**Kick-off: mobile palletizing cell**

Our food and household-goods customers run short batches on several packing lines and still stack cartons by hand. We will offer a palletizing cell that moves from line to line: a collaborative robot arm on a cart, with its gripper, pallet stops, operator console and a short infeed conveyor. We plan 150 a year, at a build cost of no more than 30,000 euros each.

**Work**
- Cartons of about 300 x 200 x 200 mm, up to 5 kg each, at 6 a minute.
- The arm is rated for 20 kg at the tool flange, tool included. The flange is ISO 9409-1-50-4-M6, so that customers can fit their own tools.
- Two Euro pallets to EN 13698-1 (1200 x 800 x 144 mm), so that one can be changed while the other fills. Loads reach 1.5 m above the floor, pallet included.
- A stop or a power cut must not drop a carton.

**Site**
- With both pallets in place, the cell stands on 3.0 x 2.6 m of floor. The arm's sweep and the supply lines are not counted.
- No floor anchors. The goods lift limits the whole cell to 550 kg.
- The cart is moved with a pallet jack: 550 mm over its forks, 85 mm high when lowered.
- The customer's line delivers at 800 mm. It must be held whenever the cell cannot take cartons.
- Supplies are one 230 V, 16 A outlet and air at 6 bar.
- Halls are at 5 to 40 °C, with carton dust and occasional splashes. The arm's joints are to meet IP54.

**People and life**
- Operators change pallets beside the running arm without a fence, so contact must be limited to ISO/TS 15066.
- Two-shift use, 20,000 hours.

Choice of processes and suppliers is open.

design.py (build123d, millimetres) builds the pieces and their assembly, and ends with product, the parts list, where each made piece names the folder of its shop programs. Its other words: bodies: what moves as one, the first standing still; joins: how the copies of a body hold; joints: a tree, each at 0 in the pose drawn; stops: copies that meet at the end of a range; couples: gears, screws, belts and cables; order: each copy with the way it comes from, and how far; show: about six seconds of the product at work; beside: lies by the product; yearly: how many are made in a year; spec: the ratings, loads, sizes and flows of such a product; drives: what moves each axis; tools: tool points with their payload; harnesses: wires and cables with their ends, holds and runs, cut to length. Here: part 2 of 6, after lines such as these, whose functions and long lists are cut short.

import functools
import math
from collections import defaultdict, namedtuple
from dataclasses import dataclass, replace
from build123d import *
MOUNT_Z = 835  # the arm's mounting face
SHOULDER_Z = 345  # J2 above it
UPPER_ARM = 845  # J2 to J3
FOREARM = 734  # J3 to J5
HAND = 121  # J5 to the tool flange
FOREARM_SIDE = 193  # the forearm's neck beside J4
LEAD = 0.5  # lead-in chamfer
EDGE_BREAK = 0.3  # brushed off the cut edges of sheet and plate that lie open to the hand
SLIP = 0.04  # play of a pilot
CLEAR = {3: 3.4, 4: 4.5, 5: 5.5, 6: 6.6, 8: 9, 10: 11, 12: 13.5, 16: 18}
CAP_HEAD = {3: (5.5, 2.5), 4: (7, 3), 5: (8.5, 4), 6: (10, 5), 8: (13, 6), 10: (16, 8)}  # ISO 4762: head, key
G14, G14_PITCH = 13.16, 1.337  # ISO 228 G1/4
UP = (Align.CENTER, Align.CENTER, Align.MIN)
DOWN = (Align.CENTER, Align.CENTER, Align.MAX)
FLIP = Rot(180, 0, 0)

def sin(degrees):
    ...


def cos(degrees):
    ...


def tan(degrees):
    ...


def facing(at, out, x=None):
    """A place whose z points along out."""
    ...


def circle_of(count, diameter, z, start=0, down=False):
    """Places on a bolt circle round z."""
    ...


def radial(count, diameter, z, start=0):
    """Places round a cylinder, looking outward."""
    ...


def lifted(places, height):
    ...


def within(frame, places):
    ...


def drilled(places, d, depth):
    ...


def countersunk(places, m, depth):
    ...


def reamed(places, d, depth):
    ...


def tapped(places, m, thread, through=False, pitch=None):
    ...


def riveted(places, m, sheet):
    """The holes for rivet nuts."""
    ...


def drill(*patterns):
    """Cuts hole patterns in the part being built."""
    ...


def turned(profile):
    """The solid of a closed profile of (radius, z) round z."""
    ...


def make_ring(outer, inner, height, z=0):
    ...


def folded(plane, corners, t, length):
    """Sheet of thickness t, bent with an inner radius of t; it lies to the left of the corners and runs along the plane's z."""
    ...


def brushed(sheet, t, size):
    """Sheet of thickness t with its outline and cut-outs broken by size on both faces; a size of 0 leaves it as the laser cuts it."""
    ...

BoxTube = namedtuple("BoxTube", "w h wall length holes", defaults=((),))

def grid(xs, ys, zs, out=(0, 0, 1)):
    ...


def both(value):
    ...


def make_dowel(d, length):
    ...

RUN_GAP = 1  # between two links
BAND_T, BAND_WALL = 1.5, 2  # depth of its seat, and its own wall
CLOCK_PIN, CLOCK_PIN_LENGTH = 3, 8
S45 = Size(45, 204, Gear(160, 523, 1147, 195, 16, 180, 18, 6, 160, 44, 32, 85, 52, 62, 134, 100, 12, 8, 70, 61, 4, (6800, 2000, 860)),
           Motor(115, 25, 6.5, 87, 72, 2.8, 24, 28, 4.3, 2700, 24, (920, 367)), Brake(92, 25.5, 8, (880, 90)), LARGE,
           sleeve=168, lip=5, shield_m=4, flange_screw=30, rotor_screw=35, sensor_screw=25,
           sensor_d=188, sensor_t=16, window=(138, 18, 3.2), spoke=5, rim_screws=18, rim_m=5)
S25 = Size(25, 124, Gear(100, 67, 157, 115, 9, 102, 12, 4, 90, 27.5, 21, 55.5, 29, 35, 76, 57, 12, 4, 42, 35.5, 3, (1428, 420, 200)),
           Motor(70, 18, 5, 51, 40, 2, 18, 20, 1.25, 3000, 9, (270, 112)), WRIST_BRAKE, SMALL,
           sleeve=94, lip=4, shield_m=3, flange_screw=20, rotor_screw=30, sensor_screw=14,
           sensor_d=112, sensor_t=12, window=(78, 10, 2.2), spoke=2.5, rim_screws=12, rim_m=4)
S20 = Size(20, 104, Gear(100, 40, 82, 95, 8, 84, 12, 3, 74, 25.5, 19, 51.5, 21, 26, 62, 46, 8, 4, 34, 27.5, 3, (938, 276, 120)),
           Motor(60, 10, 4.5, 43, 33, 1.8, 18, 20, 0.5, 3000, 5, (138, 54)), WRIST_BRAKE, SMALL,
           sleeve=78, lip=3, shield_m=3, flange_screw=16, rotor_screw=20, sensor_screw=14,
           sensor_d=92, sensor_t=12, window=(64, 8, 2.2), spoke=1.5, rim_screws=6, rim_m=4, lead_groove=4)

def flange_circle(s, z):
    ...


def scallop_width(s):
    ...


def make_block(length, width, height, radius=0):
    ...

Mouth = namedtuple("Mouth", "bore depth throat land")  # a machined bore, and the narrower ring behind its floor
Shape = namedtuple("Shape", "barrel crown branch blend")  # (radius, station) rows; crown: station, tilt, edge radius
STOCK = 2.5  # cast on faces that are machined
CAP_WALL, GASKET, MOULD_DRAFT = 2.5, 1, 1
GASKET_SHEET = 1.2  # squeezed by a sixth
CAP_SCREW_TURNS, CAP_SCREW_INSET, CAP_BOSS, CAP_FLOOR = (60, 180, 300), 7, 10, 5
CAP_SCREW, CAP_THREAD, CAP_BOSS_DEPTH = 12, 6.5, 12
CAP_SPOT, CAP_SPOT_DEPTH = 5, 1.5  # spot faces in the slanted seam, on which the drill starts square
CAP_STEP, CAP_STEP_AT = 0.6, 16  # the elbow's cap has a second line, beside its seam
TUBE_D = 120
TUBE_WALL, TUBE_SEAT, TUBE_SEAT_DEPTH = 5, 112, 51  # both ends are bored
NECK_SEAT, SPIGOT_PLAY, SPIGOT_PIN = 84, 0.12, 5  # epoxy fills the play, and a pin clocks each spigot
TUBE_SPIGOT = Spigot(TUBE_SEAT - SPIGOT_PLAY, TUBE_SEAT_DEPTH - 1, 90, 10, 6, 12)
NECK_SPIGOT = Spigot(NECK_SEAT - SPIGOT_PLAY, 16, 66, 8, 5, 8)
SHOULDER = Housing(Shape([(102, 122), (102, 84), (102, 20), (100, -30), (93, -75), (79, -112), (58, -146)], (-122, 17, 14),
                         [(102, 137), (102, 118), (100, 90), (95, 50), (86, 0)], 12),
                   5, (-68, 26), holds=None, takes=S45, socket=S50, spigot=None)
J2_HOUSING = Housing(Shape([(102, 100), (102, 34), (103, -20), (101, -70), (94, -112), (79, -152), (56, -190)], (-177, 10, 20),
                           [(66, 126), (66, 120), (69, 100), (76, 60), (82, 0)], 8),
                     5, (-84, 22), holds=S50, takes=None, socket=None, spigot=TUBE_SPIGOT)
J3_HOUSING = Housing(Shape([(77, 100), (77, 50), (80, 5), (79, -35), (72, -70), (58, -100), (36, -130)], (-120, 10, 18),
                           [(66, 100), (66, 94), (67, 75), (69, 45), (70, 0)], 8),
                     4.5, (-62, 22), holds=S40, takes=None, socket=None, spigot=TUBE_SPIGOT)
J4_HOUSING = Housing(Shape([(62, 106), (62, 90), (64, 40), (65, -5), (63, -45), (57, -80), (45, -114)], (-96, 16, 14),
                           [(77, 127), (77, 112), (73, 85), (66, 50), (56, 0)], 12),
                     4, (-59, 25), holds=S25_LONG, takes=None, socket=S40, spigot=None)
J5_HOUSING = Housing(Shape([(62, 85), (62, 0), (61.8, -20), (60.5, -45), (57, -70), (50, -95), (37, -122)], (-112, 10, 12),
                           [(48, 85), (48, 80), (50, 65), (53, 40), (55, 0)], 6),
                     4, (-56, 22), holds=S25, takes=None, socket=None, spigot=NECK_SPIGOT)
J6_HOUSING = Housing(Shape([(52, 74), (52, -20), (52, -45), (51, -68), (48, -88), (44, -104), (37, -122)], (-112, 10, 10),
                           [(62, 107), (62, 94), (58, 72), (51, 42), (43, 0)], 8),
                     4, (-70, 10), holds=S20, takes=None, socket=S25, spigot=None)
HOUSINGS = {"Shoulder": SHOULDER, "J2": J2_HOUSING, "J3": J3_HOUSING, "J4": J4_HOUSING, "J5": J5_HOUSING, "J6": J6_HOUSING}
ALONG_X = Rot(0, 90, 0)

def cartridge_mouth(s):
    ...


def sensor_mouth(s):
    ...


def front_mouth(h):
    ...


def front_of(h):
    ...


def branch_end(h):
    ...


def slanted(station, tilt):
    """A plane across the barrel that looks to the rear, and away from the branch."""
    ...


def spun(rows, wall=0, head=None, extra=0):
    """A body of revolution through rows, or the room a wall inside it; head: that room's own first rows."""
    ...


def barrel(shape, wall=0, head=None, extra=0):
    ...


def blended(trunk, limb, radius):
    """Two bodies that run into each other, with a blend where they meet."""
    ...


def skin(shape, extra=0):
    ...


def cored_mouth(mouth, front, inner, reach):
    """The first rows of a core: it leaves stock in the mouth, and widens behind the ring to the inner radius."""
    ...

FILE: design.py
def room(h, reach=1):
    """What the core leaves free in a housing; it runs on by reach beyond both mouths."""
    (r, front), (branch_r, end) = h.shape.barrel[0], h.shape.branch[0]
    mouth = front_mouth(h)
    if h.socket:
        head = cored_mouth(sensor_mouth(h.socket), end, branch_r - h.wall - 3, reach)
    else:
        head = [(h.spigot.throat / 2, end + h.spigot.length + reach), (h.spigot.throat / 2, end), (branch_r - h.wall, end - 14)]
    with BuildPart(mode=Mode.PRIVATE) as core:
        add(ALONG_X * spun(h.shape.branch, h.wall, head))
        with Locations((0, 0, front - mouth.depth - mouth.land - 1)):  # the ring runs on past the branch
            Cylinder(r - 1, 100, align=UP, mode=Mode.SUBTRACT)
        add(barrel(h.shape, h.wall, cored_mouth(mouth, front, r - h.wall, reach)))
        with Locations(*lifted(cap_screw_places(h), -CAP_BOSS_DEPTH)):
            Cylinder(CAP_BOSS / 2, 60, align=UP, mode=Mode.SUBTRACT)
    return core.part


def cap_screw_places(h):
    seam, outside = slanted(*h.seam), spun(h.shape.barrel)
    places = []
    for turn in CAP_SCREW_TURNS:
        way = seam.x_dir * cos(turn) + seam.y_dir * sin(turn)
        reach = max((p - seam.origin).dot(way) for p, _ in outside.find_intersection_points(Axis(seam.origin, way)))
        places.append(Pos(seam.origin + way * round(reach - CAP_SCREW_INSET, 1)) * FLIP * Rot(0, 0, turn))
    return places


def bored(mouth):
    """What the mill takes out of a mouth whose face lies on z = 0."""
    r, throat, floor = mouth.bore / 2, mouth.throat / 2, -mouth.depth
    return turned([(0, 0), (r + LEAD, 0), (r, -LEAD), (r, floor), (throat + LEAD, floor), (throat, floor - LEAD),
                   (throat, floor - mouth.land - 3), (0, floor - mouth.land - 3)])


def band_seat(s):
    return make_ring(s.shell + 10, s.shell - 2 * BAND_T, s.sensor_t - 1, 1 - s.sensor_t)


def rim_holes(s, face):
    """The holes under the band of a socket: its screws, and a pin that clocks it against the flank of one scallop, or in J4's hub."""
    seat = s.shell - 2 * BAND_T
    wall = (seat - s.sensor_d) / 2 + 1
    pin = face * Rot(0, 0, s.half_step) * Pos(seat / 2, (scallop_width(s) - CLOCK_PIN - SLIP) / 2, -s.rim_row) * ALONG_X
    return [countersunk(within(face, radial(s.rim_screws, seat, -s.rim_row)), s.rim_m, wall),
            reamed([pin], CLOCK_PIN, wall)._replace(through=True)]


def cartridge_threads(s, front):
    return tapped(flange_circle(s, front - s.face - s.lip), s.gear.m, s.flange_screw - s.clamped - s.lip + 2)


def spigot_places(spigot, diameter):
    return radial(spigot.screws, diameter, spigot.row, 180 / spigot.screws)


def spigot_pin(face, spigot, diameter, wall):
    """The hole of a spigot's pin, between two of its screws."""
    return reamed(within(face, radial(1, diameter, spigot.row)), SPIGOT_PIN, wall + 1)._replace(through=True)


def ring_station(h):
    """The middle of the thick ring that carries a housing's cartridge."""
    mouth = front_mouth(h)
    return h.shape.barrel[0][1] - mouth.depth - mouth.land / 2


def guard_places(h, side):
    """Radial threads in a wrist housing: one in its ring, between the cartridge's screws, and one in its wall."""
    return grid([0], [side * h.holds.shell / 2], (ring_station(h), GUARD_REAR_POST), (0, side, 0))


def saddle_places():
    return [radial(1, S20.shell, ring_station(J6_HOUSING), 180 + turn)[0] for turn in both(SADDLE_SPREAD)]


def housing_holes(h):
    holes = [tapped(lifted(cap_screw_places(h), -CAP_SPOT_DEPTH), 3, CAP_THREAD)]
    holes += [cartridge_threads(h.holds, h.shape.barrel[0][1])] if h.holds else rim_holes(h.takes, front_of(h))
    if h.socket:
        holes += rim_holes(h.socket, branch_end(h))
    else:
        wall = (h.spigot.d - h.spigot.throat) / 2
        holes.append(tapped(within(branch_end(h), spigot_places(h.spigot, h.spigot.d)), h.spigot.m, round(wall + 1), through=True))
        holes.append(spigot_pin(branch_end(h), h.spigot, h.spigot.d, wall))
    if h in (J5_HOUSING, J6_HOUSING):
        holes.append(tapped(guard_places(h, 1) + guard_places(h, -1), 4, 8))
    if h is J6_HOUSING:
        holes.append(tapped(saddle_places(), 4, 9.5))
    return holes


def make_housing(h):
    with BuildPart() as housing:
        add(skin(h.shape))
        if h.spigot:
            r, length = h.spigot.d / 2, h.spigot.length
            add(branch_end(h) * turned([(0, 0), (r, 0), (r, length - LEAD), (r - LEAD, length), (0, length)]))
        split(bisect_by=slanted(*h.seam), keep=Keep.BOTTOM)
        add(room(h), mode=Mode.SUBTRACT)
        add(front_of(h) * bored(front_mouth(h)), mode=Mode.SUBTRACT)
        if h.takes:
            add(front_of(h) * band_seat(h.takes), mode=Mode.SUBTRACT)
        if h.socket:
            add([branch_end(h) * bored(sensor_mouth(h.socket)), branch_end(h) * band_seat(h.socket)], mode=Mode.SUBTRACT)
        with Locations(*lifted(cap_screw_places(h), -CAP_SPOT_DEPTH)):
            Cylinder(CAP_SPOT / 2, 2 * CAP_SPOT_DEPTH, align=UP, mode=Mode.SUBTRACT)
        drill(*housing_holes(h))
    return housing.part


def make_cap_gasket(h):
    """Lies flat; its outline is the seam's."""
    to_flat = slanted(*h.seam).location.inverse()
    spots = [p.position for p in within(to_flat, cap_screw_places(h))]
    outside, inside = (section(to_flat * barrel(h.shape, wall), Plane.XY) for wall in (0, h.wall))
    with BuildPart() as gasket:
        with BuildSketch():
            add(outside)
            add(inside, mode=Mode.SUBTRACT)
            with Locations(*spots):
                Circle(CAP_BOSS / 2)
                Circle(CLEAR[4] / 2, mode=Mode.SUBTRACT)  # the screws pass at a slant
        extrude(amount=GASKET_SHEET, dir=(0, 0, 1))
    return gasket.part


LIGHT_RING, LIGHT_WIDTH, LIGHT_HEIGHT, LIGHT_SEAT = 128, 13, 3, 1
LIGHT_PLACE = slanted(*SHOULDER.shape.crown[:2]).location * Pos(-12, 0, -LIGHT_SEAT)
LIGHT_LEAD = LIGHT_PLACE * Pos((LIGHT_WIDTH - LIGHT_RING) / 2, 0, 0)


def drafted_pin(d, length):
    """Widens along z by the mould's draft."""
    return Cone(d / 2, d / 2 + length * tan(MOULD_DRAFT), length, align=UP, mode=Mode.PRIVATE)


def drafted_notch(d, length):
    """Like the pin, but open toward +x."""
    with BuildPart(mode=Mode.PRIVATE) as notch:
        with BuildSketch():
            SlotCenterPoint((CAP_SCREW_INSET, 0), (0, 0), d)
        extrude(amount=length, taper=-MOULD_DRAFT)
    return notch.part


def cap_outside(h):
    with BuildPart(mode=Mode.PRIVATE) as dome:
        add(barrel(h.shape))
        if h is J4_HOUSING:
            split(bisect_by=slanted(*h.seam).offset(CAP_STEP_AT), keep=Keep.BOTTOM)
            add(barrel(h.shape, CAP_STEP))
        split(bisect_by=slanted(*h.seam).offset(GASKET), keep=Keep.TOP)
        add([p * drafted_notch(CAP_HEAD[3][0] + 0.8, 120) for p in lifted(cap_screw_places(h), CAP_FLOOR)], mode=Mode.SUBTRACT)
        if h is SHOULDER:
            outer, inner = LIGHT_RING / 2 + 0.2, LIGHT_RING / 2 - LIGHT_WIDTH - 0.2
            add(LIGHT_PLACE * turned([(inner, 0), (outer, 0), (outer + 1, 2), (inner - 1, 2)]), mode=Mode.SUBTRACT)
    return dome.part


def cap_inside(h):
    """The room under a cap, with the holes that lead out of it."""
    places = cap_screw_places(h)
    with BuildPart(mode=Mode.PRIVATE) as hollow:
        if h is SHOULDER:
            add(Pos(LIGHT_LEAD.position) * Pos(0, 0, -3) * drafted_pin(8, 10))
            split(bisect_by=Plane(LIGHT_PLACE), keep=Keep.BOTTOM)
        add(barrel(h.shape, CAP_WALL))
        add([p * drafted_notch(CAP_BOSS + 1, 150) for p in lifted(places, -3)], mode=Mode.SUBTRACT)
        add([p * FLIP * drafted_pin(CLEAR[3], 2 * CAP_FLOOR) for p in lifted(places, CAP_FLOOR)])
        split(bisect_by=slanted(*h.seam).offset(GASKET - 0.5), keep=Keep.TOP)
    return hollow.part


def make_cap(h):
    with BuildPart() as cap:
        add(cap_outside(h))
        add(cap_inside(h), mode=Mode.SUBTRACT)
    return cap.part


def make_light_ring():
    with BuildPart() as ring:
        add(make_ring(LIGHT_RING, LIGHT_RING - 2 * LIGHT_WIDTH, LIGHT_HEIGHT))
        fillet(ring.edges().group_by(Axis.Z)[-1], 1.5)
    return ring.part


# ---------------------------------------------------------------- foot
FOOT_HEIGHT = SHOULDER_Z - SHOULDER.shape.barrel[0][1] - RUN_GAP
FOOT_D, FOOT_RIM, FOOT_FLARE, FOOT_WALL = 250, 12, 80, 5
FOOT_PCD, FOOT_BOLT, FOOT_SEAT, FOOT_POCKET, FOOT_DOWEL, FOOT_DOWEL_SEAT = 225, 10, 15, 18, 8, 12
SOCKET_Z, SOCKET_X, SOCKET_BOSS, SOCKET_THREAD = 42, 125, 42, 32  # the base connector, M32 x 1.5


def foot_skin(extra=0):
    r = S45.shell / 2
    with BuildPart(mode=Mode.PRIVATE) as foot:
        with BuildSketch(Plane.XZ.rotated((0, 0, 180))):
            with BuildLine():
                Polyline((r, FOOT_FLARE), (r, FOOT_HEIGHT + extra), (0, FOOT_HEIGHT + extra), (0, -extra), (FOOT_D / 2, -extra), (FOOT_D / 2, FOOT_RIM))
                TangentArc((r, FOOT_FLARE), (FOOT_D / 2, FOOT_RIM), tangent=(0, -1))
            make_face()
        revolve(axis=Axis.Z)
        with Locations(Pos(0, 0, SOCKET_Z) * ALONG_X):
            Cylinder(SOCKET_BOSS / 2, SOCKET_X + extra, align=UP)
    return foot.part


def foot_room(reach=1):
    inner = S45.shell / 2 - FOOT_WALL
    head = cored_mouth(cartridge_mouth(S45), FOOT_HEIGHT, inner, reach)
    return Rot(0, 0, 180) * turned([(0, FOOT_HEIGHT + reach), *head, (inner, -reach), (0, -reach)])


def foot_holes():
    return [cartridge_threads(S45, FOOT_HEIGHT),
            drilled(circle_of(4, FOOT_PCD, 0, 45, down=True), CLEAR[FOOT_BOLT], FOOT_SEAT),
            reamed(circle_of(2, FOOT_PCD, 0, 90, down=True), FOOT_DOWEL + SLIP, 10),
            tapped(radial(1, 2 * SOCKET_X, SOCKET_Z), SOCKET_THREAD, 30, through=True, pitch=1.5)]


def make_foot():
    with BuildPart() as foot:
        add(foot_skin())
        add(foot_room(), mode=Mode.SUBTRACT)
        add(Pos(0, 0, FOOT_HEIGHT) * bored(cartridge_mouth(S45)), mode=Mode.SUBTRACT)
        with Locations(*circle_of(4, FOOT_PCD, FOOT_SEAT, 45)):
            Cylinder(FOOT_POCKET / 2, FOOT_FLARE, align=UP, mode=Mode.SUBTRACT)
        drill(*foot_holes())
    return foot.part


# ---------------------------------------------------------------- upper arm
TUBE_LENGTH = UPPER_ARM - J2_HOUSING.shape.branch[0][1] - J3_HOUSING.shape.branch[0][1]
TUBE_ENDS = (Pos(), Pos(0, 0, TUBE_LENGTH) * FLIP)
TUBE_MOUNT_ZS, TUBE_MOUNT_SOLE = (110, TUBE_LENGTH / 2, TUBE_LENGTH - 110), 1  # the 48 V bus is tied inside the tube
COLLAR_D, COLLAR_STRAIGHT, COLLAR_LENGTH = 131, 21, 32
COLLAR_PROFILE = [(TUBE_D / 2 + 0.1 + LEAD, 0), (COLLAR_D / 2, 0), (COLLAR_D / 2, COLLAR_STRAIGHT), (TUBE_D / 2 + 2, COLLAR_LENGTH),
                  (TUBE_D / 2 + 0.1 + LEAD, COLLAR_LENGTH), (TUBE_D / 2 + 0.1, COLLAR_LENGTH - LEAD), (TUBE_D / 2 + 0.1, LEAD)]
COLLAR_HOLES = [countersunk(spigot_places(TUBE_SPIGOT, COLLAR_D), TUBE_SPIGOT.m, 7), drilled(radial(1, COLLAR_D, TUBE_SPIGOT.row), CLEAR[SPIGOT_PIN], 7)]
TUBE_HOLES = [holes for end in TUBE_ENDS for holes in (drilled(within(end, spigot_places(TUBE_SPIGOT, TUBE_D)), CLEAR[TUBE_SPIGOT.m], TUBE_WALL + 1),
                                                       spigot_pin(end, TUBE_SPIGOT, TUBE_D, TUBE_WALL))]


def make_upper_arm_tube():
    with BuildPart() as tube:
        add(make_ring(TUBE_D, TUBE_D - 2 * TUBE_WALL, TUBE_LENGTH))
        r = TUBE_SEAT / 2
        add([end * turned([(0, 0), (r + LEAD, 0), (r, LEAD), (r, TUBE_SEAT_DEPTH), (0, TUBE_SEAT_DEPTH)]) for end in TUBE_ENDS], mode=Mode.SUBTRACT)
        drill(*TUBE_HOLES)
    return tube.part


def make_tube_mount():
    """A tie mount whose sole follows the tube's bore."""
    r = TUBE_D / 2 - TUBE_WALL
    with BuildPart() as mount:
        add(make_tie_mount(1))
        extrude(mount.faces().sort_by(Axis.Z)[0], TUBE_MOUNT_SOLE + 1)
        with Locations(Pos(0, 0, r - TUBE_MOUNT_SOLE) * ALONG_X * Rot(0, 0, 180)):
            Cylinder(r, TUBE_D, mode=Mode.INTERSECT)
    return mount.part


def make_tube_collar():
    with BuildPart() as collar:
        add(turned(COLLAR_PROFILE))
        drill(*COLLAR_HOLES)
    return collar.part


# ---------------------------------------------------------------- forearm
# Drawn round J4 with J3 at z = 0; it swings out toward +x, as the elbow's branch does.
FOREARM_ROOT = J4_HOUSING.shape.barrel[0][1] + RUN_GAP
FOREARM_TIP = FOREARM - J5_HOUSING.shape.branch[0][1]
FOREARM_WALL, FOREARM_CUFF, NECK_D = 4.5, 18, 96
# Sections at even steps between the two cuffs: middle along x, half width along x, half height along y.
FOREARM_ROWS = [(0, 62, 62), (5, 57, 55), (19, 49, 47), (42, 44, 40), (65, 43, 38), (89, 43, 38), (112, 43, 38),
                (136, 43, 38), (159, 42, 38), (179, 40, 38), (190, 39, 38.5), (FOREARM_SIDE, 48, 48)]
FOREARM_MOUTHS = ((Pos(0, 0, FOREARM_ROOT) * FLIP, sensor_mouth(S25)),
                  (Pos(FOREARM_SIDE, 0, FOREARM_TIP), Mouth(NECK_SEAT, NECK_SPIGOT.length + 1, 76, 2)))


@functools.cache
def forearm_loft(wall=0):
    first, last = FOREARM_ROOT + FOREARM_CUFF, FOREARM_TIP - FOREARM_CUFF
    rows = [(x, a - wall * a / b, b - wall) for x, a, b in FOREARM_ROWS]
    if wall > 0:  # the walls thicken toward the two throats
        for k, (_, mouth) in zip((0, -1), FOREARM_MOUTHS):
            rows[k] = (rows[k][0], mouth.throat / 2 - STOCK, mouth.throat / 2 - STOCK)
    with BuildPart(mode=Mode.PRIVATE) as body:
        for k, (x, a, b) in enumerate(rows):
            with BuildSketch(Plane((x, 0, first + (last - first) * k / (len(rows) - 1)))):
                Ellipse(a, b) if a > b else Circle(a)
        loft()
    return body.part


def forearm_skin(extra=0):
    with BuildPart(mode=Mode.PRIVATE) as body:
        add(forearm_loft())
        for (face, _), d in zip(FOREARM_MOUTHS, (S25.shell, NECK_D)):
            with Locations(face * Pos(0, 0, -FOREARM_CUFF)):
                Cylinder(d / 2, FOREARM_CUFF + extra, align=UP)
    return body.part


def forearm_room(reach=1):
    with BuildPart(mode=Mode.PRIVATE) as core:
        add(forearm_loft(FOREARM_WALL))
        for face, mouth in FOREARM_MOUTHS:
            with Locations(face * Pos(0, 0, -FOREARM_CUFF)):
                Cylinder(mouth.throat / 2 - STOCK, FOREARM_CUFF + reach, align=UP)
    return core.part


def forearm_holes():
    neck, wall = FOREARM_MOUTHS[1][0] * FLIP, (NECK_D - NECK_SEAT) / 2
    return [*rim_holes(S25, FOREARM_MOUTHS[0][0]), spigot_pin(neck, NECK_SPIGOT, NECK_D, wall),
            countersunk(within(neck, spigot_places(NECK_SPIGOT, NECK_D)), NECK_SPIGOT.m, wall + 1)]


def make_forearm():
    with BuildPart() as forearm:
        add(forearm_skin())
        add(forearm_room(), mode=Mode.SUBTRACT)
        for face, mouth in FOREARM_MOUTHS:
            add(face * bored(mouth), mode=Mode.SUBTRACT)
        add(FOREARM_MOUTHS[0][0] * band_seat(S25), mode=Mode.SUBTRACT)
        drill(*forearm_holes())
    return forearm.part


# ---------------------------------------------------------------- tool flange
# Its face, on z = 0, is ISO 9409-1-50-4-M6: spigot 63 h8, recess 31.5 H7, four M6 and a pin of 6 H7 on 50.
ISO_D, ISO_RECESS, ISO_PCD, ISO_PIN, ISO_DEPTH = 63, 31.5, 50, 6, 6
FLANGE_LENGTH = HAND - J6_HOUSING.shape.barrel[0][1] - RUN_GAP
FLANGE_D, FLANGE_ROOM, FLANGE_FLOOR = 88, 74, 15
FLANGE_MOUTH = Pos(0, 0, -FLANGE_LENGTH) * FLIP
TOOL_SOCKET = radial(1, FLANGE_D, -21, 180)[0]


def tool_flange_profile():
    s, back = S20, -FLANGE_LENGTH
    seat, floor = s.shell / 2 - BAND_T, back + s.sensor_t
    return [(0, -ISO_DEPTH), (ISO_RECESS / 2, -ISO_DEPTH), (ISO_RECESS / 2, -LEAD), (ISO_RECESS / 2 + LEAD, 0), (ISO_D / 2 - LEAD, 0),
            (ISO_D / 2, -LEAD), (ISO_D / 2, -6.5), (FLANGE_D / 2 - 2, -6.5), (FLANGE_D / 2, -8.5), (FLANGE_D / 2, floor + 7),
            (s.shell / 2, floor + 2), (s.shell / 2, floor - 1), (seat, floor - 1), (seat, back), (s.sensor_d / 2 + LEAD, back),
            (s.sensor_d / 2, back + LEAD), (s.sensor_d / 2, floor), (FLANGE_ROOM / 2, floor), (FLANGE_ROOM / 2, -FLANGE_FLOOR), (0, -FLANGE_FLOOR)]


def tool_flange_holes():
    return [tapped(circle_of(4, ISO_PCD, 0, 45), 6, FLANGE_FLOOR, through=True), reamed(circle_of(1, ISO_PCD, 0), ISO_PIN, 7),
            *rim_holes(S20, FLANGE_MOUTH), tapped([TOOL_SOCKET], 10, 8, through=True, pitch=1)]


def make_tool_flange():
    with BuildPart() as flange:
        add(turned(tool_flange_profile()))
        drill(*tool_flange_holes())
    return flange.part


# ---------------------------------------------------------------- wrist guards
# Each is two half shells in its housing's frame, screwed to that housing through two posts.
Guard = namedtuple("Guard", "shape openings")
GUARD_WALL, GUARD_POST, GUARD_FLOOR, GUARD_SEAM, GUARD_EDGE, GUARD_REAR_POST = 2.5, 14, 3, 0.3, 7, 10
GUARD_ROOT = GUARD_WALL / 2  # the fillet between post and wall
TORQUE_PIN_X, TORQUE_PIN, TORQUE_PIN_LENGTH = -70, 8, 80  # of the tool's swivel; it passes clear through the J6 guard
SADDLE_T, SADDLE_WALL, SADDLE_SPREAD = 12, 8, 30  # the saddle holds that pin to the J6 housing
OPENING_REACH = 40  # each opening is cut so far along its axis
GUARD_PARTING = Plane.ZX.offset(GUARD_SEAM / 2)
GUARDS = {"J5": Guard(Shape([(100, 98), (100, 86), (107, 40), (110, -10), (103, -60), (84, -103), (46, -142)], (-134, 0, 24),
                            [(60, 140), (60, 130), (70, 105), (86, 60), (96, 0)], 20), [(Pos(0, 0, 85), 132), (Pos(120, 0, 0) * ALONG_X, 92)]),
          "J6": Guard(Shape([(90, 72), (90, 40), (91, 0), (92, -50), (91, -90), (86, -125), (76, -156)], (-150, 0, 30), None, 0),
                      [(Pos(0, 0, 62), 110), (Pos(TORQUE_PIN_X, 0, 62), TORQUE_PIN + 4), (Pos(58, 0, 0) * ALONG_X, 128),
                       (Pos(-28, 0, -170), 36)])}  # the last is a finger hole


def guard_ends(shape):
    """A guard's flat ends, which have draft toward +y, each with the radius of its edge."""
    lean = tan(MOULD_DRAFT)
    ends = [(Plane((0, 0, shape.barrel[0][1]), z_dir=(0, lean, 1)), GUARD_EDGE), (Plane((0, 0, shape.crown[0]), z_dir=(0, lean, -1)), shape.crown[2])]
    if shape.blend:
        ends.append((Plane((shape.branch[0][1], 0, 0), z_dir=(1, lean, 0)), GUARD_EDGE))
    return ends


@functools.cache
def guard_body(name, wall=0):
    """The guard's outer body, or the room a wall inside it."""
    shape = GUARDS[name].shape
    trunk = spun(shape.barrel, wall, extra=5)
    with BuildPart(mode=Mode.PRIVATE) as body:
        if shape.blend:
            add(blended(Rot(0, 0, 90) * trunk, ALONG_X * Rot(0, 0, 90) * spun(shape.branch, wall, extra=5), shape.blend + wall))
        else:
            add(Rot(0, 0, 90) * trunk)
        for end, edge in guard_ends(shape):
            split(bisect_by=end.offset(-wall), keep=Keep.BOTTOM)
            fillet(body.faces().filter_by(end).sort_by_distance(end.origin)[0].edges(), edge - wall)
    return body.part


def guard_outside(name):
    with BuildPart(mode=Mode.PRIVATE) as half:
        add(guard_body(name))
        split(bisect_by=GUARD_PARTING, keep=Keep.TOP)
        add([p * drafted_pin(CAP_HEAD[4][0] + 2, 80) for p in lifted(guard_places(HOUSINGS[name], 1), GUARD_FLOOR)], mode=Mode.SUBTRACT)
    return half.part


def guard_inside(name):
    """The room in a guard's half, with the openings that lead out of it."""
    g, h = GUARDS[name], HOUSINGS[name]
    with BuildPart(mode=Mode.PRIVATE) as hollow:
        add(guard_body(name, GUARD_WALL))
        add([p * drafted_pin(GUARD_POST, 80) for p in lifted(guard_places(h, 1), -1)], mode=Mode.SUBTRACT)
        fillet(hollow.edges(Select.NEW), GUARD_ROOT)
        Cylinder(h.holds.shell / 2, g.shape.barrel[0][1] - 6, align=UP)  # the posts lie on the barrel
        add([p * FLIP * drafted_pin(CLEAR[4], 2 * GUARD_FLOOR) for p in lifted(guard_places(h, 1), GUARD_FLOOR)])
        for place, d in g.openings:
            with Locations(place):
                Cylinder(d / 2, OPENING_REACH, align=UP)
        split(bisect_by=GUARD_PARTING.offset(-1), keep=Keep.TOP)
    return hollow.part


def make_guard_half(name, side):
    with BuildPart() as half:
        add(guard_outside(name))
        add(guard_inside(name), mode=Mode.SUBTRACT)
        if side < 0:
            mirror(about=Plane.XZ, mode=Mode.REPLACE)
    return half.part


SADDLE_Z = ring_station(J6_HOUSING) - SADDLE_T / 2
SADDLE_HOLES = [drilled([Pos(TORQUE_PIN_X, 0, SADDLE_Z + SADDLE_T)], TORQUE_PIN + 0.3, SADDLE_T),
                drilled(lifted(saddle_places(), SADDLE_WALL), CLEAR[4], SADDLE_WALL + 1)]


def make_swivel_saddle():
    """A corner of a hexagon, so that each screw's head has a flat; it lies on the J6 housing's barrel."""
    r = S20.shell / 2
    with BuildPart() as saddle:
        with BuildSketch(Plane.XY.offset(SADDLE_Z)) as outline:
            RegularPolygon(r + SADDLE_WALL, 180 // SADDLE_SPREAD, major_radius=False)
            Polygon((0, 0), *[(-2 * r, y) for y in both(2 * r * tan(SADDLE_SPREAD + 9))[::-1]], align=None, mode=Mode.INTERSECT)
            SlotCenterPoint((-r, 0), (TORQUE_PIN_X, 0), 2.5 * TORQUE_PIN)
            Circle(r, mode=Mode.SUBTRACT)
            fillet([v for v in outline.vertices() if v.X > TORQUE_PIN_X + 1], 2)
        extrude(amount=SADDLE_T)
        drill(*SADDLE_HOLES)
    return saddle.part


# ================================================================ vacuum gripper
# Drawn hanging, z up, with the tool flange's face on z = 0.
SWIVEL_D, SWIVEL_CORE, SWIVEL_H, SWIVEL_RING = 96, 68, 64, (-4, -38)
SWIVEL_PORTS, PORT_SPAN = (38, 22, 26), 9  # a block with the air port and the socket side by side
SWIVEL_INLET = Rot(0, 0, 95) * Pos(58, 0, -14) * Rot(0, 55, 0) * Rot(0, 0, 90)
SWIVEL_OUTLET = facing((54, 22, -52), (0, 1, 0), (1, 0, 0))
ADAPTER_LENGTH, ADAPTER_D, ADAPTER_BORE, ADAPTER_TOP = 26, 72, 63, 12
ADAPTER_FOOT, ADAPTER_FOOT_T, ADAPTER_PCD = 110, 10, 94
TRAY_L, TRAY_W, TRAY_H, TRAY_T = 372, 284, 74, 2
TRAY_FLOOR = -SWIVEL_H - ADAPTER_LENGTH
TRAY_Z = TRAY_FLOOR - TRAY_T
BUMPER_W, BUMPER_H = 62, 110
BUMPER_SECTION = [(0, 0), (0, -BUMPER_H), (BUMPER_W - 14, -BUMPER_H), (BUMPER_W, 14 - BUMPER_H), (BUMPER_W, -12), (BUMPER_W - 6, -6)]
SUCTION_L, SUCTION_W, SUCTION_T = 330, 230, 12
SUCTION_Z = TRAY_Z - GASKET
CHANNEL_W, CHANNEL_DEPTH = 16, 2.5
CUP_XS, CUP_Y, CUP_D, CUP_H = (55, 145), 85, 60, 49  # two zones of four
EJECTOR_X, EJECTOR_Y, EJECTOR_SIZE = 120, -10, (60, 96, 46)
PORT_SEAL, PORT_GROOVE = (18, 2), (2.6, 1.5)  # O-ring round each suction port: bore and cord; width and depth of its groove
DISTRIBUTOR_AT, DISTRIBUTOR_SIZE = (-145, 104), (56, 60, 50)
EJECTOR_SPOTS = [(side * EJECTOR_X + dx, EJECTOR_Y + dy) for side in both(1) for dx, dy in ((-20, -36), (20, 36))]
DISTRIBUTOR_SPOTS = [(DISTRIBUTOR_AT[0] + dx, DISTRIBUTOR_AT[1]) for dx in both(10)]
EDGE_SPOTS = [(x, y) for x in (-100, 0, 100) for y in both(104)]
ISO_PILOT = (ISO_RECESS - SLIP) / 2
ADAPTER_PROFILE = [(0, 5), (ISO_PILOT - LEAD, 5), (ISO_PILOT, 5 - LEAD), (ISO_PILOT, 0), (ADAPTER_D / 2 - 1, 0), (ADAPTER_D / 2, -1),
                   (ADAPTER_D / 2, ADAPTER_FOOT_T - ADAPTER_LENGTH), (ADAPTER_FOOT / 2, ADAPTER_FOOT_T - ADAPTER_LENGTH),
                   (ADAPTER_FOOT / 2, -ADAPTER_LENGTH), (ADAPTER_BORE / 2, -ADAPTER_LENGTH), (ADAPTER_BORE / 2, -ADAPTER_TOP), (0, -ADAPTER_TOP)]
ADAPTER_HOLES = [drilled(circle_of(4, ISO_PCD, 0, 45), CLEAR[6], ADAPTER_TOP), reamed(circle_of(1, ISO_PCD, 0), ISO_PIN + SLIP, 7),
                 tapped(circle_of(4, ADAPTER_PCD, -ADAPTER_LENGTH, 45, down=True), 6, ADAPTER_FOOT_T, through=True)]


def spots(points, z):
    return [Pos(x, y, z) for x, y in points]

def make_swivel_shaft():
    """The part of the rotary feed-through that turns with the tool; both ends are ISO 9409-1-50-4-M6."""
    core, lip, collar = SWIVEL_CORE / 2, SWIVEL_RING[0] + 0.1, SWIVEL_RING[1] - 0.1
    with BuildPart() as shaft:
        add(turned([(0, 5), (ISO_PILOT - LEAD, 5), (ISO_PILOT, 5 - LEAD), (ISO_PILOT, 0), (core + 3, 0), (core + 3, lip), (core, lip),
                    (core, collar), (SWIVEL_D / 2 - 8, collar), (SWIVEL_D / 2 - 8, -SWIVEL_H),
                    (ISO_RECESS / 2, -SWIVEL_H), (ISO_RECESS / 2, ISO_DEPTH - SWIVEL_H), (0, ISO_DEPTH - SWIVEL_H)]))
        with Locations(SWIVEL_OUTLET):
            Box(*SWIVEL_PORTS, align=DOWN)
        drill(drilled(circle_of(4, ISO_PCD, 0, 45), CLEAR[6], SWIVEL_H), reamed(circle_of(1, ISO_PCD, 0), ISO_PIN + SLIP, 7),
              reamed(circle_of(1, ISO_PCD, -SWIVEL_H, down=True), ISO_PIN, 7))
    return shaft.part


def make_swivel_ring():
    """The part that stays with the wrist, with its torque pin; x points toward J5."""
    top, bottom = SWIVEL_RING
    with BuildPart() as ring:
        with BuildSketch(Plane.XY.offset(top)):
            SlotCenterPoint((TORQUE_PIN_X / 2, 0), (TORQUE_PIN_X, 0), 2 * TORQUE_PIN)
        extrude(amount=-10)
        with Locations((0, 0, top)):
            Cylinder(SWIVEL_D / 2, top - bottom, align=DOWN)
        with Locations((TORQUE_PIN_X, 0, top)):
            Cylinder(TORQUE_PIN / 2, TORQUE_PIN_LENGTH, align=UP)
        with Locations(SWIVEL_INLET):
            Box(*SWIVEL_PORTS, align=DOWN)
        Hole(SWIVEL_CORE / 2 + 0.05)
    return ring.part


def make_tool_adapter():
    with BuildPart() as adapter:
        add(turned(ADAPTER_PROFILE))
        drill(*ADAPTER_HOLES)
    return adapter.part


def tray_holes(z, depth):
    """The tray's floor and the gasket under it have the same holes."""
    return [drilled(circle_of(4, ADAPTER_PCD, z, 45), CLEAR[6], depth),
            drilled(spots(EJECTOR_SPOTS + DISTRIBUTOR_SPOTS + EDGE_SPOTS, z), CLEAR[5], depth),
            drilled(grid(both(EJECTOR_X), [EJECTOR_Y], [z]), 12, depth)]


def make_gripper_tray(edge_break=EDGE_BREAK):
    with BuildPart() as tray:
        for plane, across, along in ((Plane.XZ, TRAY_L, TRAY_W), (Plane.YZ, TRAY_W, TRAY_L)):
            run, top = along - 4 * TRAY_T - 2, TRAY_Z + TRAY_H  # the corners stay open
            add(folded(plane.offset(-run / 2), [(-across / 2, top), (-across / 2, TRAY_Z), (across / 2, TRAY_Z), (across / 2, top)], TRAY_T, run))
        drill(*tray_holes(TRAY_FLOOR, TRAY_T))
    return brushed(tray.part, TRAY_T, edge_break)


def make_suction_gasket():
    with BuildPart() as gasket:
        add(make_block(SUCTION_L, SUCTION_W, GASKET_SHEET, 10))
        drill(*tray_holes(GASKET_SHEET, GASKET_SHEET))
    return gasket.part


def channels():
    """Middle lines of the grooves that lead from each ejector to its four cups."""
    lines = [((CUP_XS[0], y), (CUP_XS[1], y)) for y in both(CUP_Y)] + [((EJECTOR_X, -CUP_Y), (EJECTOR_X, CUP_Y))]
    return [((side * a[0], a[1]), (side * b[0], b[1])) for side in both(1) for a, b in lines]


CUP_SPOTS = [(side * x, y) for side in both(1) for x in CUP_XS for y in both(CUP_Y)]
SUCTION_HOLES = [drilled(circle_of(4, ADAPTER_PCD, 0, 45), CLEAR[6], SUCTION_T),
                 tapped(spots(EJECTOR_SPOTS + DISTRIBUTOR_SPOTS + EDGE_SPOTS, 0), 5, SUCTION_T, through=True),
                 tapped(spots(CUP_SPOTS, -CHANNEL_DEPTH), G14, SUCTION_T - CHANNEL_DEPTH, through=True, pitch=G14_PITCH)]


def make_suction_plate():
    with BuildPart() as plate:
        add(Pos(0, 0, -SUCTION_T) * make_block(SUCTION_L, SUCTION_W, SUCTION_T, 10))
        with BuildSketch():
            for a, b in channels():
                SlotCenterPoint((Vector(a) + Vector(b)) / 2, b, CHANNEL_W)
        extrude(amount=-CHANNEL_DEPTH, mode=Mode.SUBTRACT)
        drill(*SUCTION_HOLES)
    return plate.part


def make_bumper(length):
    """A mitred foam bar along x; length is that of its back, which is bonded to the tray."""
    with BuildPart() as bar:
        with BuildSketch(Plane.YZ):
            Polygon(*BUMPER_SECTION, align=None)
        extrude(amount=length / 2 + 2 * BUMPER_W, both=True)
        for side in both(1):
            split(bisect_by=Plane((side * length / 2, 0, 0), z_dir=(side, -1, 0)), keep=Keep.BOTTOM)
    return bar.part


def make_cup_fitting():
    with BuildPart() as fitting:
        with BuildSketch():
            RegularPolygon(8.5, 6, major_radius=False)
        extrude(amount=-6)
        Cylinder(G14 / 2, 9.5, align=UP)
        Cylinder(6, 15, align=DOWN)
        Hole(3)
    return fitting.part


def make_suction_cup():
    r = CUP_D / 2
    with BuildPart() as cup:
        add(turned([(6, -6), (11, -6), (11, -14), (r - 2.5, -24), (15, -35), (r, 1 - CUP_H), (r, -CUP_H), (r - 2, -CUP_H),
                    (11.5, -35), (r - 6.5, -24), (6, -15)]))
    return cup.part


def make_ejector():
    with BuildPart() as ejector:
        add(make_block(*EJECTOR_SIZE, 14))
        chamfer(ejector.edges().group_by(Axis.Z)[-1], 2)
        Cylinder(6, 20, align=UP, mode=Mode.SUBTRACT)  # suction port
        add(make_ring(PORT_SEAL[0] + 2 * PORT_GROOVE[0], PORT_SEAL[0], PORT_GROOVE[1]), mode=Mode.SUBTRACT)
        with Locations(*[(0, y, EJECTOR_SIZE[2]) for y in range(-15, 16, 6)]):  # silencer
            Box(30, 2.5, 4, mode=Mode.SUBTRACT)
        with Locations(*[(x - EJECTOR_X, y - EJECTOR_Y, EJECTOR_SIZE[2]) for x, y in EJECTOR_SPOTS[2:]]):
            CounterBoreHole(CLEAR[5] / 2, 4.75, 8)
    return ejector.part


def make_o_ring(bore, cord):
    with BuildPart() as ring:
        Torus((bore + cord) / 2, cord / 2)
    return ring.part


def make_distributor():
    with BuildPart() as block:
        add(make_block(*DISTRIBUTOR_SIZE, 5))
        with Locations(*[(x, 0, DISTRIBUTOR_SIZE[2]) for x in both(10)]):
            CounterBoreHole(CLEAR[5] / 2, 4.75, 12)
    return block.part


# ---------------------------------------------------------------- hose clamps
HOSE_D, STRAP_W, STRAP_T, EYE_WALL, EYE_W = 28.5, 14, 3, 7, 30
UPPER_STRAP_Z = 510


def forearm_station(z):
    """A place on the forearm's middle line, its z along that line."""
    first, last = FOREARM_ROOT + FOREARM_CUFF, FOREARM_TIP - FOREARM_CUFF
    step = (last - first) / (len(FOREARM_ROWS) - 1)
    k, rest = divmod(z - first, step)
    x0, x1 = FOREARM_ROWS[int(k)][0], FOREARM_ROWS[int(k) + 1][0]
    return Pos(x0 + (x1 - x0) * rest / step, 0, z) * Rot(0, math.degrees(math.atan2(x1 - x0, step)), 0)


# Where the strap lies, and where its eye stands from there.
UPPER_CLAMP = (Pos(), Pos(TUBE_D / 2 + 26, 0, 0))
ELBOW_CLAMP = (forearm_station(FOREARM_ROOT + 135), Pos(-62, -32, 0))
WRIST_CLAMP = (forearm_station(540), Pos(-56, -34, 0))


def make_hose_clamp(clamp):
    station, eye = clamp
    with BuildPart() as strap:
        if clamp is UPPER_CLAMP:
            Cylinder(TUBE_D / 2 + STRAP_T, STRAP_W)
        else:
            add(forearm_loft(-STRAP_T))
            with Locations(station):
                Box(200, 200, STRAP_W, mode=Mode.INTERSECT)
        with BuildSketch(Plane(station)):
            SlotCenterPoint(eye.position / 2, eye.position, HOSE_D + 2 * EYE_WALL)
            with Locations(eye):
                Circle(HOSE_D / 2, mode=Mode.SUBTRACT)
        extrude(amount=EYE_W / 2, both=True)
        add(Cylinder(TUBE_D / 2, 2 * EYE_W, mode=Mode.PRIVATE) if clamp is UPPER_CLAMP else forearm_loft(), mode=Mode.SUBTRACT)
    return strap.part


# ================================================================ cart
# Plates and panels are drawn where they stand: J1 is the z axis, the infeed lies toward -y.
RUNNER_X, RUNNER_TOP, RUNNER_FRONT, RUNNER_REAR = 390, 140, -535, 470
RUNNER_Y = (RUNNER_FRONT + RUNNER_REAR) / 2
FOOT_SPAN = 445  # from a runner's middle forward to its foot
REAR_FOOT = (345, 650)  # at the console's rear corners, clear of the pallet jack and of the pallet ramps
SENSOR_YS = (-410, 25)  # opposite a pallet's front block, and its middle block once it is within 25 of the rail
SENSOR_D, SENSOR_LENGTH, SENSOR_SUNK, SENSOR_BOSS = 18, 50, 1, (30, 30, 10)
SENSOR_BOSS_HOLES = [tapped([Pos(0, 0, SENSOR_BOSS[2])], SENSOR_D, SENSOR_BOSS[2], through=True, pitch=1)]
GUIDE_BOLT_X, GUIDE_BOLT_SPANS = 422, (176, -400)
RAIL_BOLT_XS = (250, 535)
RUNNER = BoxTube(100, 80, 5, RUNNER_REAR - RUNNER_FRONT)
RUNNERS = {side: RUNNER._replace(holes=[
    drilled(grid([-FOOT_SPAN], [0], [-RUNNER.h / 2], (0, 0, -1)), 20, RUNNER.wall),
    *[drilled(grid([y - RUNNER_Y for y in SENSOR_YS], [face * RUNNER.w / 2], [0], (0, face, 0)), 24, RUNNER.wall) for face in both(1)],
    riveted(grid(GUIDE_BOLT_SPANS, [side * (RUNNER_X - GUIDE_BOLT_X)], [RUNNER.h / 2]), 8, RUNNER.wall)]) for side in both(1)}
CROSS_MEMBER = BoxTube(80, 40, 5, 2 * RUNNER_X - RUNNER.w, [drilled([Pos(0, 0, -20) * FLIP], 6, 5)])  # a pallet jack lifts by these
CROSS_YS = (-90, 90, 385)
FRONT_BEAM = BoxTube(70, 40, 5, 1160, [riveted(grid([x for at in RAIL_BOLT_XS for x in both(at)], [0], [20]), 10, 5)])
BEAM_Y, BEAM_TOP = RUNNER_FRONT - FRONT_BEAM.w / 2, 135
REAR_BEAM = BoxTube(70, 40, 5, 770, [drilled(grid(both(REAR_FOOT[0]), [0], [-20], (0, 0, -1)), 20, 5)])  # it carries the rear feet
REAR_STRUT_X, REAR_STRUT_FROM = 295, CROSS_YS[-1] + CROSS_MEMBER.w / 2
REAR_STRUT = BoxTube(80, 40, 5, REAR_FOOT[1] - REAR_BEAM.w / 2 - REAR_STRUT_FROM, CROSS_MEMBER.holes)
RUNNER_Z = RUNNER_TOP - RUNNER.h / 2
FOOT_BLOCK = (80, 70, 20)
SOLE_D, SOLE_PAD, FOOT_STUD = 80, 3, 125  # a levelling foot: its sole, the rubber under it
FOOT_BLOCK_HOLES = [tapped([Pos(0, 0, FOOT_BLOCK[2])], 16, FOOT_BLOCK[2], through=True)]
PLINTH_W, PLINTH_T, PLINTH_REAR = 770, 15, 430
FLOOR_Z = RUNNER_TOP + PLINTH_T
CABINET_W, CABINET_FRONT, CABINET_REAR, CABINET_SHOULDER, SHEET = 540, -548, 449.5, 640, 2.5
DECK_Z, DECK_W, DECK_LEDGE, HATCH_FRONT, HATCH_REAR = 678, 420, 32, 17, 385
CONSOLE_W, CONSOLE_FRONT, CONSOLE_REAR, CONSOLE_TOP, DESK_SLOPE, DESK_T = 670, 462, 690, 948, 12, 2
TOP_PLATE_D, TOP_PLATE_BORE, TOP_PLATE_T = 276, 140, 24
TOP_PLATE_RAW, TOP_PLATE_HUB = 25, 170  # once it is welded on, it is faced outside this hub and drilled
COLUMN = BoxTube(180, 180, 8, MOUNT_Z - TOP_PLATE_T - FLOOR_Z)
GUSSET = (130, 260, 8)
CABINET_SCREWS = grid(both(CABINET_W / 2 + 18), (-520, -230, 60, 350), [FLOOR_Z])
CLEAT_LEG, CLEAT_T, CLEAT_LENGTH, CLEAT_SPAN = 30, 3, 200, 80
CLEAT_X, CLEAT_HOLE = CONSOLE_W / 2 - SHEET, 18
FLOOR_CLEATS = [Pos(x, y, FLOOR_Z) * Rot(0, 0, turn) for y, turn in ((CONSOLE_FRONT + SHEET, 0), (CONSOLE_REAR, 180)) for x in both(190)]
CONSOLE_SCREWS = [cleat * Pos(x, CLEAT_HOLE) for cleat in FLOOR_CLEATS for x in both(CLEAT_SPAN)]
CONTROLLER, CONTROLLER_Y, CONTROLLER_FEET = (490, 390, 287), -310, 10
CONTROLLER_SCREWS = grid(both(170), [CONTROLLER_Y + y for y in both(CONTROLLER[1] / 2 + 12)], [FLOOR_Z])
SENSOR_WAYS = grid(both(215), [200], [FLOOR_Z])  # the pallet sensors' leads come up here
PLINTH_SINK = 7  # its threads are cut from below, and countersunk there
PLINTH_HOLES = [tapped([p * FLIP for p in lifted(CABINET_SCREWS + CONSOLE_SCREWS + CONTROLLER_SCREWS, -PLINTH_T)], 6, PLINTH_T,
                       through=True)._replace(sink=PLINTH_SINK)]
TOP_PLATE_THREAD, TOP_PLATE_DRILLED = 17.5, 20  # blind, as they stand over the pedestal's corners
TOP_PLATE_HOLES = [tapped(circle_of(4, FOOT_PCD, TOP_PLATE_T, 45), FOOT_BOLT, TOP_PLATE_THREAD)._replace(depth=TOP_PLATE_DRILLED),
                   reamed(circle_of(2, FOOT_PCD, TOP_PLATE_T), FOOT_DOWEL, FOOT_DOWEL_SEAT)]


def make_foot_block():
    with BuildPart() as block:
        Box(*FOOT_BLOCK, align=UP)
        drill(*FOOT_BLOCK_HOLES)
    return block.part


def make_tube_plug(tube):
    """The tube's end is z = 0."""
    # Its three ribs are 1 mm larger than the bore, and fold over in it; they are drawn as fitted
    w, h = tube.w - 2 * tube.wall, tube.h - 2 * tube.wall
    with BuildPart() as plug:
        add(make_block(tube.w, tube.h, 3, 2 * tube.wall))
        add(FLIP * make_block(w - 3, h - 3, 14, tube.wall))
        add([Pos(0, 0, z) * make_block(w, h, 1.5, tube.wall) for z in (-4, -8, -12)])
        add(FLIP * make_block(w - 7, h - 7, 14, tube.wall), mode=Mode.SUBTRACT)
    return plug.part


def make_levelling_foot(m, base, height):
    with BuildPart() as foot:
        add(turned([(0, 0), (base / 2, 0), (base / 2, 5), (0.8 * m, 16), (0.8 * m, 22), (m / 2, 22), (m / 2, height), (0, height)]))
    return foot.part


def make_sole_pad():
    with BuildPart() as pad:
        Cylinder(SOLE_D / 2, SOLE_PAD, align=UP)
    return pad.part


def make_plinth(edge_break=EDGE_BREAK):
    with BuildPart() as plinth:
        with BuildSketch(Plane.XY.offset(RUNNER_TOP)) as outline:
            with Locations((0, CABINET_FRONT - 4)):
                Rectangle(PLINTH_W, PLINTH_REAR - CABINET_FRONT + 4, align=(Align.CENTER, Align.MIN))
                Rectangle(CONSOLE_W, CONSOLE_REAR - CABINET_FRONT + 8, align=(Align.CENTER, Align.MIN))
            fillet(outline.vertices(), 6)
        extrude(amount=PLINTH_T)
        drill(drilled(SENSOR_WAYS, 30, PLINTH_T), *PLINTH_HOLES)
    return brushed(plinth.part, PLINTH_T, edge_break)


def make_gusset():
    foot, height, t = GUSSET
    with BuildPart() as gusset:
        with BuildSketch():
            Polygon((12, 0), (foot, 0), (foot, 15), (15, height), (0, height), (0, 12), align=None)
        extrude(amount=t)
    return gusset.part


def make_top_plate(edge_break=EDGE_BREAK):
    with BuildPart() as plate:
        add(make_ring(TOP_PLATE_D, TOP_PLATE_BORE, TOP_PLATE_T))
        chamfer(plate.faces().sort_by(Axis.Z)[-1].outer_wire().edges(), LEAD)
        if edge_break:
            chamfer(plate.faces().sort_by(Axis.Z)[0].outer_wire().edges(), edge_break)
        add(make_ring(TOP_PLATE_HUB, TOP_PLATE_BORE, TOP_PLATE_RAW))
        drill(*TOP_PLATE_HOLES)
    return plate.part


def make_diamond_pin(d, length, shank):
    """Its shank is p6; its head is relieved along x, so that it only clocks."""
    with BuildPart() as pin:
        add(make_dowel(d, length))
        add(make_dowel(d + 0.02, shank))
        with BuildSketch(Plane.XY.offset(shank)):
            Circle(d)
            Polygon((0.38 * d, 0), (0, 0.7 * d), (-0.38 * d, 0), (0, -0.7 * d), mode=Mode.SUBTRACT)
        extrude(amount=length, mode=Mode.SUBTRACT)
    return pin.part


# ---------------------------------------------------------------- cabinet
DOOR_Z, DOOR_W, DOOR_H, DOOR_LAP, DOOR_GAP = 400, 310, 400, 15, 2
REAR_FLANGE, REAR_SEAL, DOOR_SEAL = 20, (15, 15), (10, 3)  # foam tape, width and free height: squeezed by a third
HATCH_LAP, HATCH_Z = 12, DECK_Z + GASKET  # the hatch lies on a gasket, and laps over the strip behind it
HINGE_Y, HINGE_OUT, HINGE_D, HINGE_H, HINGE_SPAN = 415, 7.5, 12, 60, 140
DOOR_EDGE, LOCK_INSET, LOCK_DEPTH, LOCK_COLLAR, CAM_T = HINGE_D / 2 + 1, 38, 8, 7, 2.5
CAM_RAMP = (4.5, 1.6)
PANEL_W, PANEL_LAP = 484, 20  # the controller lifts out sideways through this opening
PANEL_Y = CABINET_FRONT + PANEL_W / 2
PANEL_SPOTS = [(x, y) for x in both((PANEL_W - PANEL_LAP) / 2) for y in both(DOOR_H / 2 - 60)]
DECK_SCREW_X = DECK_W / 2 - 20
DECK_SCREW_YS, HATCH_SCREW_YS = (-520, -265, -10), (45, 360)
PENDANT_GLAND, ARM_GLAND, HOSE_GLAND = (149, 356), (-150, -235), (140, -220)
PENDANT_CABLE, ARM_CABLE = 7, 16
FRONT_Z, SOCKET_XS, ISOLATOR_X, FAN_X, REGULATOR_X = 520, (-180, -112), -28, 150, -240
REGULATOR_Z, FAN, FAN_HOLES, HOOD_HOLES, ISOLATOR_SPAN = 560, 120, 105, (32, 83), 52
LINE_SOCKET, LINE_THREAD = (50, 590), 16  # for the line upstream
FRONT_FACE = facing((0, CABINET_FRONT - SHEET, 0), (0, -1, 0), (1, 0, 0))  # x as in the product, y up
SOCKET_SPOTS = [(x + dx, FRONT_Z + z) for x in SOCKET_XS for dx in both(HOOD_HOLES[0] / 2) for z in both(HOOD_HOLES[1] / 2)]
ISOLATOR_SPOTS = [(ISOLATOR_X, FRONT_Z + z) for z in both(ISOLATOR_SPAN)]
REGULATOR_SPOTS = [(REGULATOR_X + x, REGULATOR_Z + 62) for x in both(12)]
FAN_SPOTS = [(FAN_X + x, FRONT_Z + z) for x in both(FAN_HOLES / 2) for z in both(FAN_HOLES / 2)]


def side_face(side, y):
    """On the cabinet's side at the doors' height: z points out, x to the rear."""
    return facing((side * CABINET_W / 2, y, DOOR_Z), (side, 0, 0), (0, 1, 0))


def make_cabinet_side(side=1, edge_break=EDGE_BREAK):
    x = CABINET_W / 2
    with BuildPart() as wall:
        add(folded(Plane.XZ.offset(-CABINET_REAR), [(x + DECK_LEDGE, FLOOR_Z + SHEET), (x, FLOOR_Z + SHEET), (x, CABINET_SHOULDER),
                                                   (DECK_W / 2, DECK_Z), (DECK_W / 2 - DECK_LEDGE, DECK_Z)], SHEET, CABINET_REAR - CABINET_FRONT))
        for y, width, lap in ((HINGE_Y - DOOR_EDGE - DOOR_W / 2, DOOR_W, DOOR_LAP), (PANEL_Y, PANEL_W, PANEL_LAP)):
            with BuildSketch(Plane(side_face(1, y))):
                RectangleRounded(width - 2 * lap, DOOR_H - 2 * lap, 15)
            extrude(amount=-SHEET, mode=Mode.SUBTRACT)
        drill(drilled(lifted(CABINET_SCREWS[4:], SHEET), CLEAR[6], SHEET), riveted(cabinet_side_nuts(1), 5, SHEET))
        if side < 0:
            mirror(about=Plane.YZ, mode=Mode.REPLACE)
    return brushed(wall.part, SHEET, edge_break)


def cabinet_side_nuts(side):
    return within(side_face(side, PANEL_Y), spots(PANEL_SPOTS, 0)) + grid([side * DECK_SCREW_X], DECK_SCREW_YS + HATCH_SCREW_YS, [DECK_Z])


CABINET_FRONT_NUTS = within(FRONT_FACE, spots(SOCKET_SPOTS + ISOLATOR_SPOTS + REGULATOR_SPOTS, 0))
FAN_SCREWS = within(FRONT_FACE, spots(FAN_SPOTS, 0))


def cabinet_section(inset=0):
    """The corners of the cabinet's section, with its sides and roof moved in by inset."""
    slope = math.degrees(math.atan2(DECK_Z - CABINET_SHOULDER, (CABINET_W - DECK_W) / 2))
    half = [(CABINET_W / 2 - inset, FLOOR_Z), (CABINET_W / 2 - inset, CABINET_SHOULDER - inset * tan(45 - slope / 2)),
            (DECK_W / 2 - inset * tan(slope / 2), DECK_Z - inset)]
    return half + [(-x, z) for x, z in half[::-1]]


def make_cabinet_arch(y, inset, width, t):
    """A band that runs up the cabinet's sides and across its roof, from y rearward."""
    with BuildPart() as arch:
        with BuildSketch(Plane.XZ.offset(-y)) as outline:
            Polygon(*cabinet_section(inset), *cabinet_section(inset + width)[::-1], align=None)
            fillet(outline.vertices().filter_by_position(Axis.Y, DOOR_Z, DECK_Z + 1), 2 * SHEET)
        extrude(amount=t, dir=(0, 1, 0))
    return arch.part


def make_cabinet_flange():
    return make_cabinet_arch(CABINET_REAR, 0, REAR_FLANGE, SHEET)


def make_cabinet_front(edge_break=EDGE_BREAK):
    with BuildPart() as front:
        with BuildSketch(Plane(FRONT_FACE)) as outline:
            Polygon(*cabinet_section(), align=None)
            fillet(outline.vertices(), 2 * SHEET)
            with Locations(*[(x, FRONT_Z) for x in (*SOCKET_XS, ISOLATOR_X)]):
                RectangleRounded(35, 66, 3, mode=Mode.SUBTRACT)
            with Locations((REGULATOR_X, REGULATOR_Z)):
                Circle(10, mode=Mode.SUBTRACT)
            with Locations(LINE_SOCKET):
                Circle(LINE_THREAD / 2 + 0.2, mode=Mode.SUBTRACT)
            for z in range(-48, 49, 8):  # the fan's grille
                with Locations((FAN_X, FRONT_Z + z)):
                    SlotOverall(2 * round(math.sqrt(56 ** 2 - z ** 2)), 4, mode=Mode.SUBTRACT)
        extrude(amount=-SHEET)
        drill(riveted(CABINET_FRONT_NUTS, 4, SHEET), drilled(FAN_SCREWS, CLEAR[4], SHEET))
    return brushed(front.part, SHEET, edge_break)


def make_deck_plate(front, rear, screw_ys=(), glands=()):
    """Deck and hatch close round the pedestal from both sides."""
    with BuildPart() as plate:
        with BuildSketch(Plane.XY.offset(DECK_Z)):
            with Locations((0, (front + rear) / 2)):
                RectangleRounded(DECK_W - 4, rear - front, 3)
            RectangleRounded(COLUMN.w + 2, COLUMN.h + 2, 2 * COLUMN.wall + 1, mode=Mode.SUBTRACT)
            for at, thread in glands:
                with Locations(at):
                    Circle(thread / 2 + 0.2, mode=Mode.SUBTRACT)
        extrude(amount=SHEET)
        if screw_ys:
            drill(drilled(grid(both(DECK_SCREW_X), screw_ys, [DECK_Z + SHEET]), CLEAR[5] + 0.5, SHEET))
    return plate.part


def make_deck(edge_break=EDGE_BREAK):
    plate = make_deck_plate(CABINET_FRONT - SHEET, HATCH_FRONT - 0.5, DECK_SCREW_YS, [(ARM_GLAND, 25), (HOSE_GLAND, 40)])
    return brushed(plate, SHEET, edge_break)


def make_hatch(edge_break=EDGE_BREAK):
    plate = make_deck_plate(HATCH_FRONT, HATCH_REAR, HATCH_SCREW_YS, [(PENDANT_GLAND, 16)])
    return brushed(plate, SHEET, edge_break)


def make_deck_strip():
    """Welded in between the sides' ledges, flush with them."""
    with BuildPart() as strip:
        with Locations((0, CABINET_REAR, DECK_Z)):
            Box(DECK_W - 2 * DECK_LEDGE, CABINET_REAR - HATCH_REAR + HATCH_LAP, SHEET, align=(Align.CENTER, Align.MAX, Align.MAX))
    return strip.part


def make_hatch_gasket():
    """A U, on both ledges and the strip."""
    length, front = HATCH_REAR - HATCH_FRONT, (Align.CENTER, Align.MIN)
    with BuildPart() as gasket:
        with BuildSketch():
            with Locations((0, HATCH_FRONT)):
                Rectangle(DECK_W - 4, length, align=front)
                Rectangle(DECK_W - 2 * DECK_LEDGE, length - HATCH_LAP, align=front, mode=Mode.SUBTRACT)
        extrude(amount=GASKET_SHEET)
        drill(drilled(grid(both(DECK_SCREW_X), HATCH_SCREW_YS, [GASKET_SHEET]), CLEAR[5] + 0.5, GASKET_SHEET))
    return gasket.part


def make_service_panel(edge_break=EDGE_BREAK):
    with BuildPart() as panel:
        with BuildSketch():
            RectangleRounded(PANEL_W, DOOR_H, 10)
            with GridLocations(110, 14, 3, 5):  # air inlet
                SlotOverall(90, 6, mode=Mode.SUBTRACT)
        extrude(amount=SHEET)
        drill(drilled(spots(PANEL_SPOTS, SHEET), CLEAR[5], SHEET))
    return brushed(panel.part, SHEET, edge_break)


def make_door(edge_break=EDGE_BREAK):
    with BuildPart() as door:
        with BuildSketch():
            RectangleRounded(DOOR_W, DOOR_H, 10)
        extrude(amount=SHEET)
        with BuildSketch():  # the cam lock's double-D hole
            with Locations((LOCK_INSET - DOOR_W / 2, 0)):
                Circle(9.6)
                Rectangle(20, 16.2, mode=Mode.INTERSECT)
        extrude(amount=SHEET, mode=Mode.SUBTRACT)
    return brushed(door.part, SHEET, edge_break)


def make_door_seal():
    width, height = DOOR_SEAL
    edge = DOOR_LAP - width
    with BuildPart() as seal:
        with BuildSketch():
            RectangleRounded(DOOR_W - edge, DOOR_H - edge, width + 15)
            RectangleRounded(DOOR_W - edge - 2 * width, DOOR_H - edge - 2 * width, 15, mode=Mode.SUBTRACT)
        extrude(amount=-height)
    return seal.part


def make_hinge_leaf(fixed):
    """The cabinet's side is z = 0; the pin lies along y."""
    axis = Pos(0, 0, HINGE_OUT) * Rot(90, 0, 0)
    with BuildPart() as leaf:
        if fixed:
            Box(26, HINGE_H, 3, align=(Align.MIN, Align.CENTER, Align.MIN))
            with Locations(axis):
                Cylinder(HINGE_D / 2, HINGE_H)
                Cylinder(HINGE_D / 2 + 0.5, HINGE_H / 2 + 0.1, mode=Mode.SUBTRACT)
                Cylinder(3, HINGE_H)
        else:
            with Locations((0, 0, DOOR_GAP + SHEET)):
                Box(30, HINGE_H / 2, 3, align=(Align.MAX, Align.CENTER, Align.MIN))
            with Locations(axis):
                Cylinder(HINGE_D / 2, HINGE_H / 2)
                Cylinder(3.05, HINGE_H, mode=Mode.SUBTRACT)
    return leaf.part


def make_lock_barrel():
    """The door's face is z = 0. Its collar shrouds the insert, so that only the key turns it."""
    with BuildPart() as lock:
        Cylinder(9.5, LOCK_DEPTH - 0.1, align=DOWN)
        Box(20, 16, 20, mode=Mode.INTERSECT)
        Cone(14, 11, LOCK_COLLAR, align=UP)
        Hole(6.55)
    return lock.part


def make_lock_insert():
    """For a double-bit key 5 to DIN 43668."""
    with BuildPart() as insert:
        Cylinder(2.5, LOCK_COLLAR - 0.5, align=UP)
        Box(2, 10, LOCK_COLLAR - 2, align=UP)
        with Locations((0, 0, -LOCK_DEPTH)):
            Cylinder(6.5, LOCK_DEPTH + 1, align=UP)
            Box(7, 7, CAM_T - 0.3, align=DOWN)
            Cylinder(2.5, 14, mode=Mode.SUBTRACT)
    return insert.part
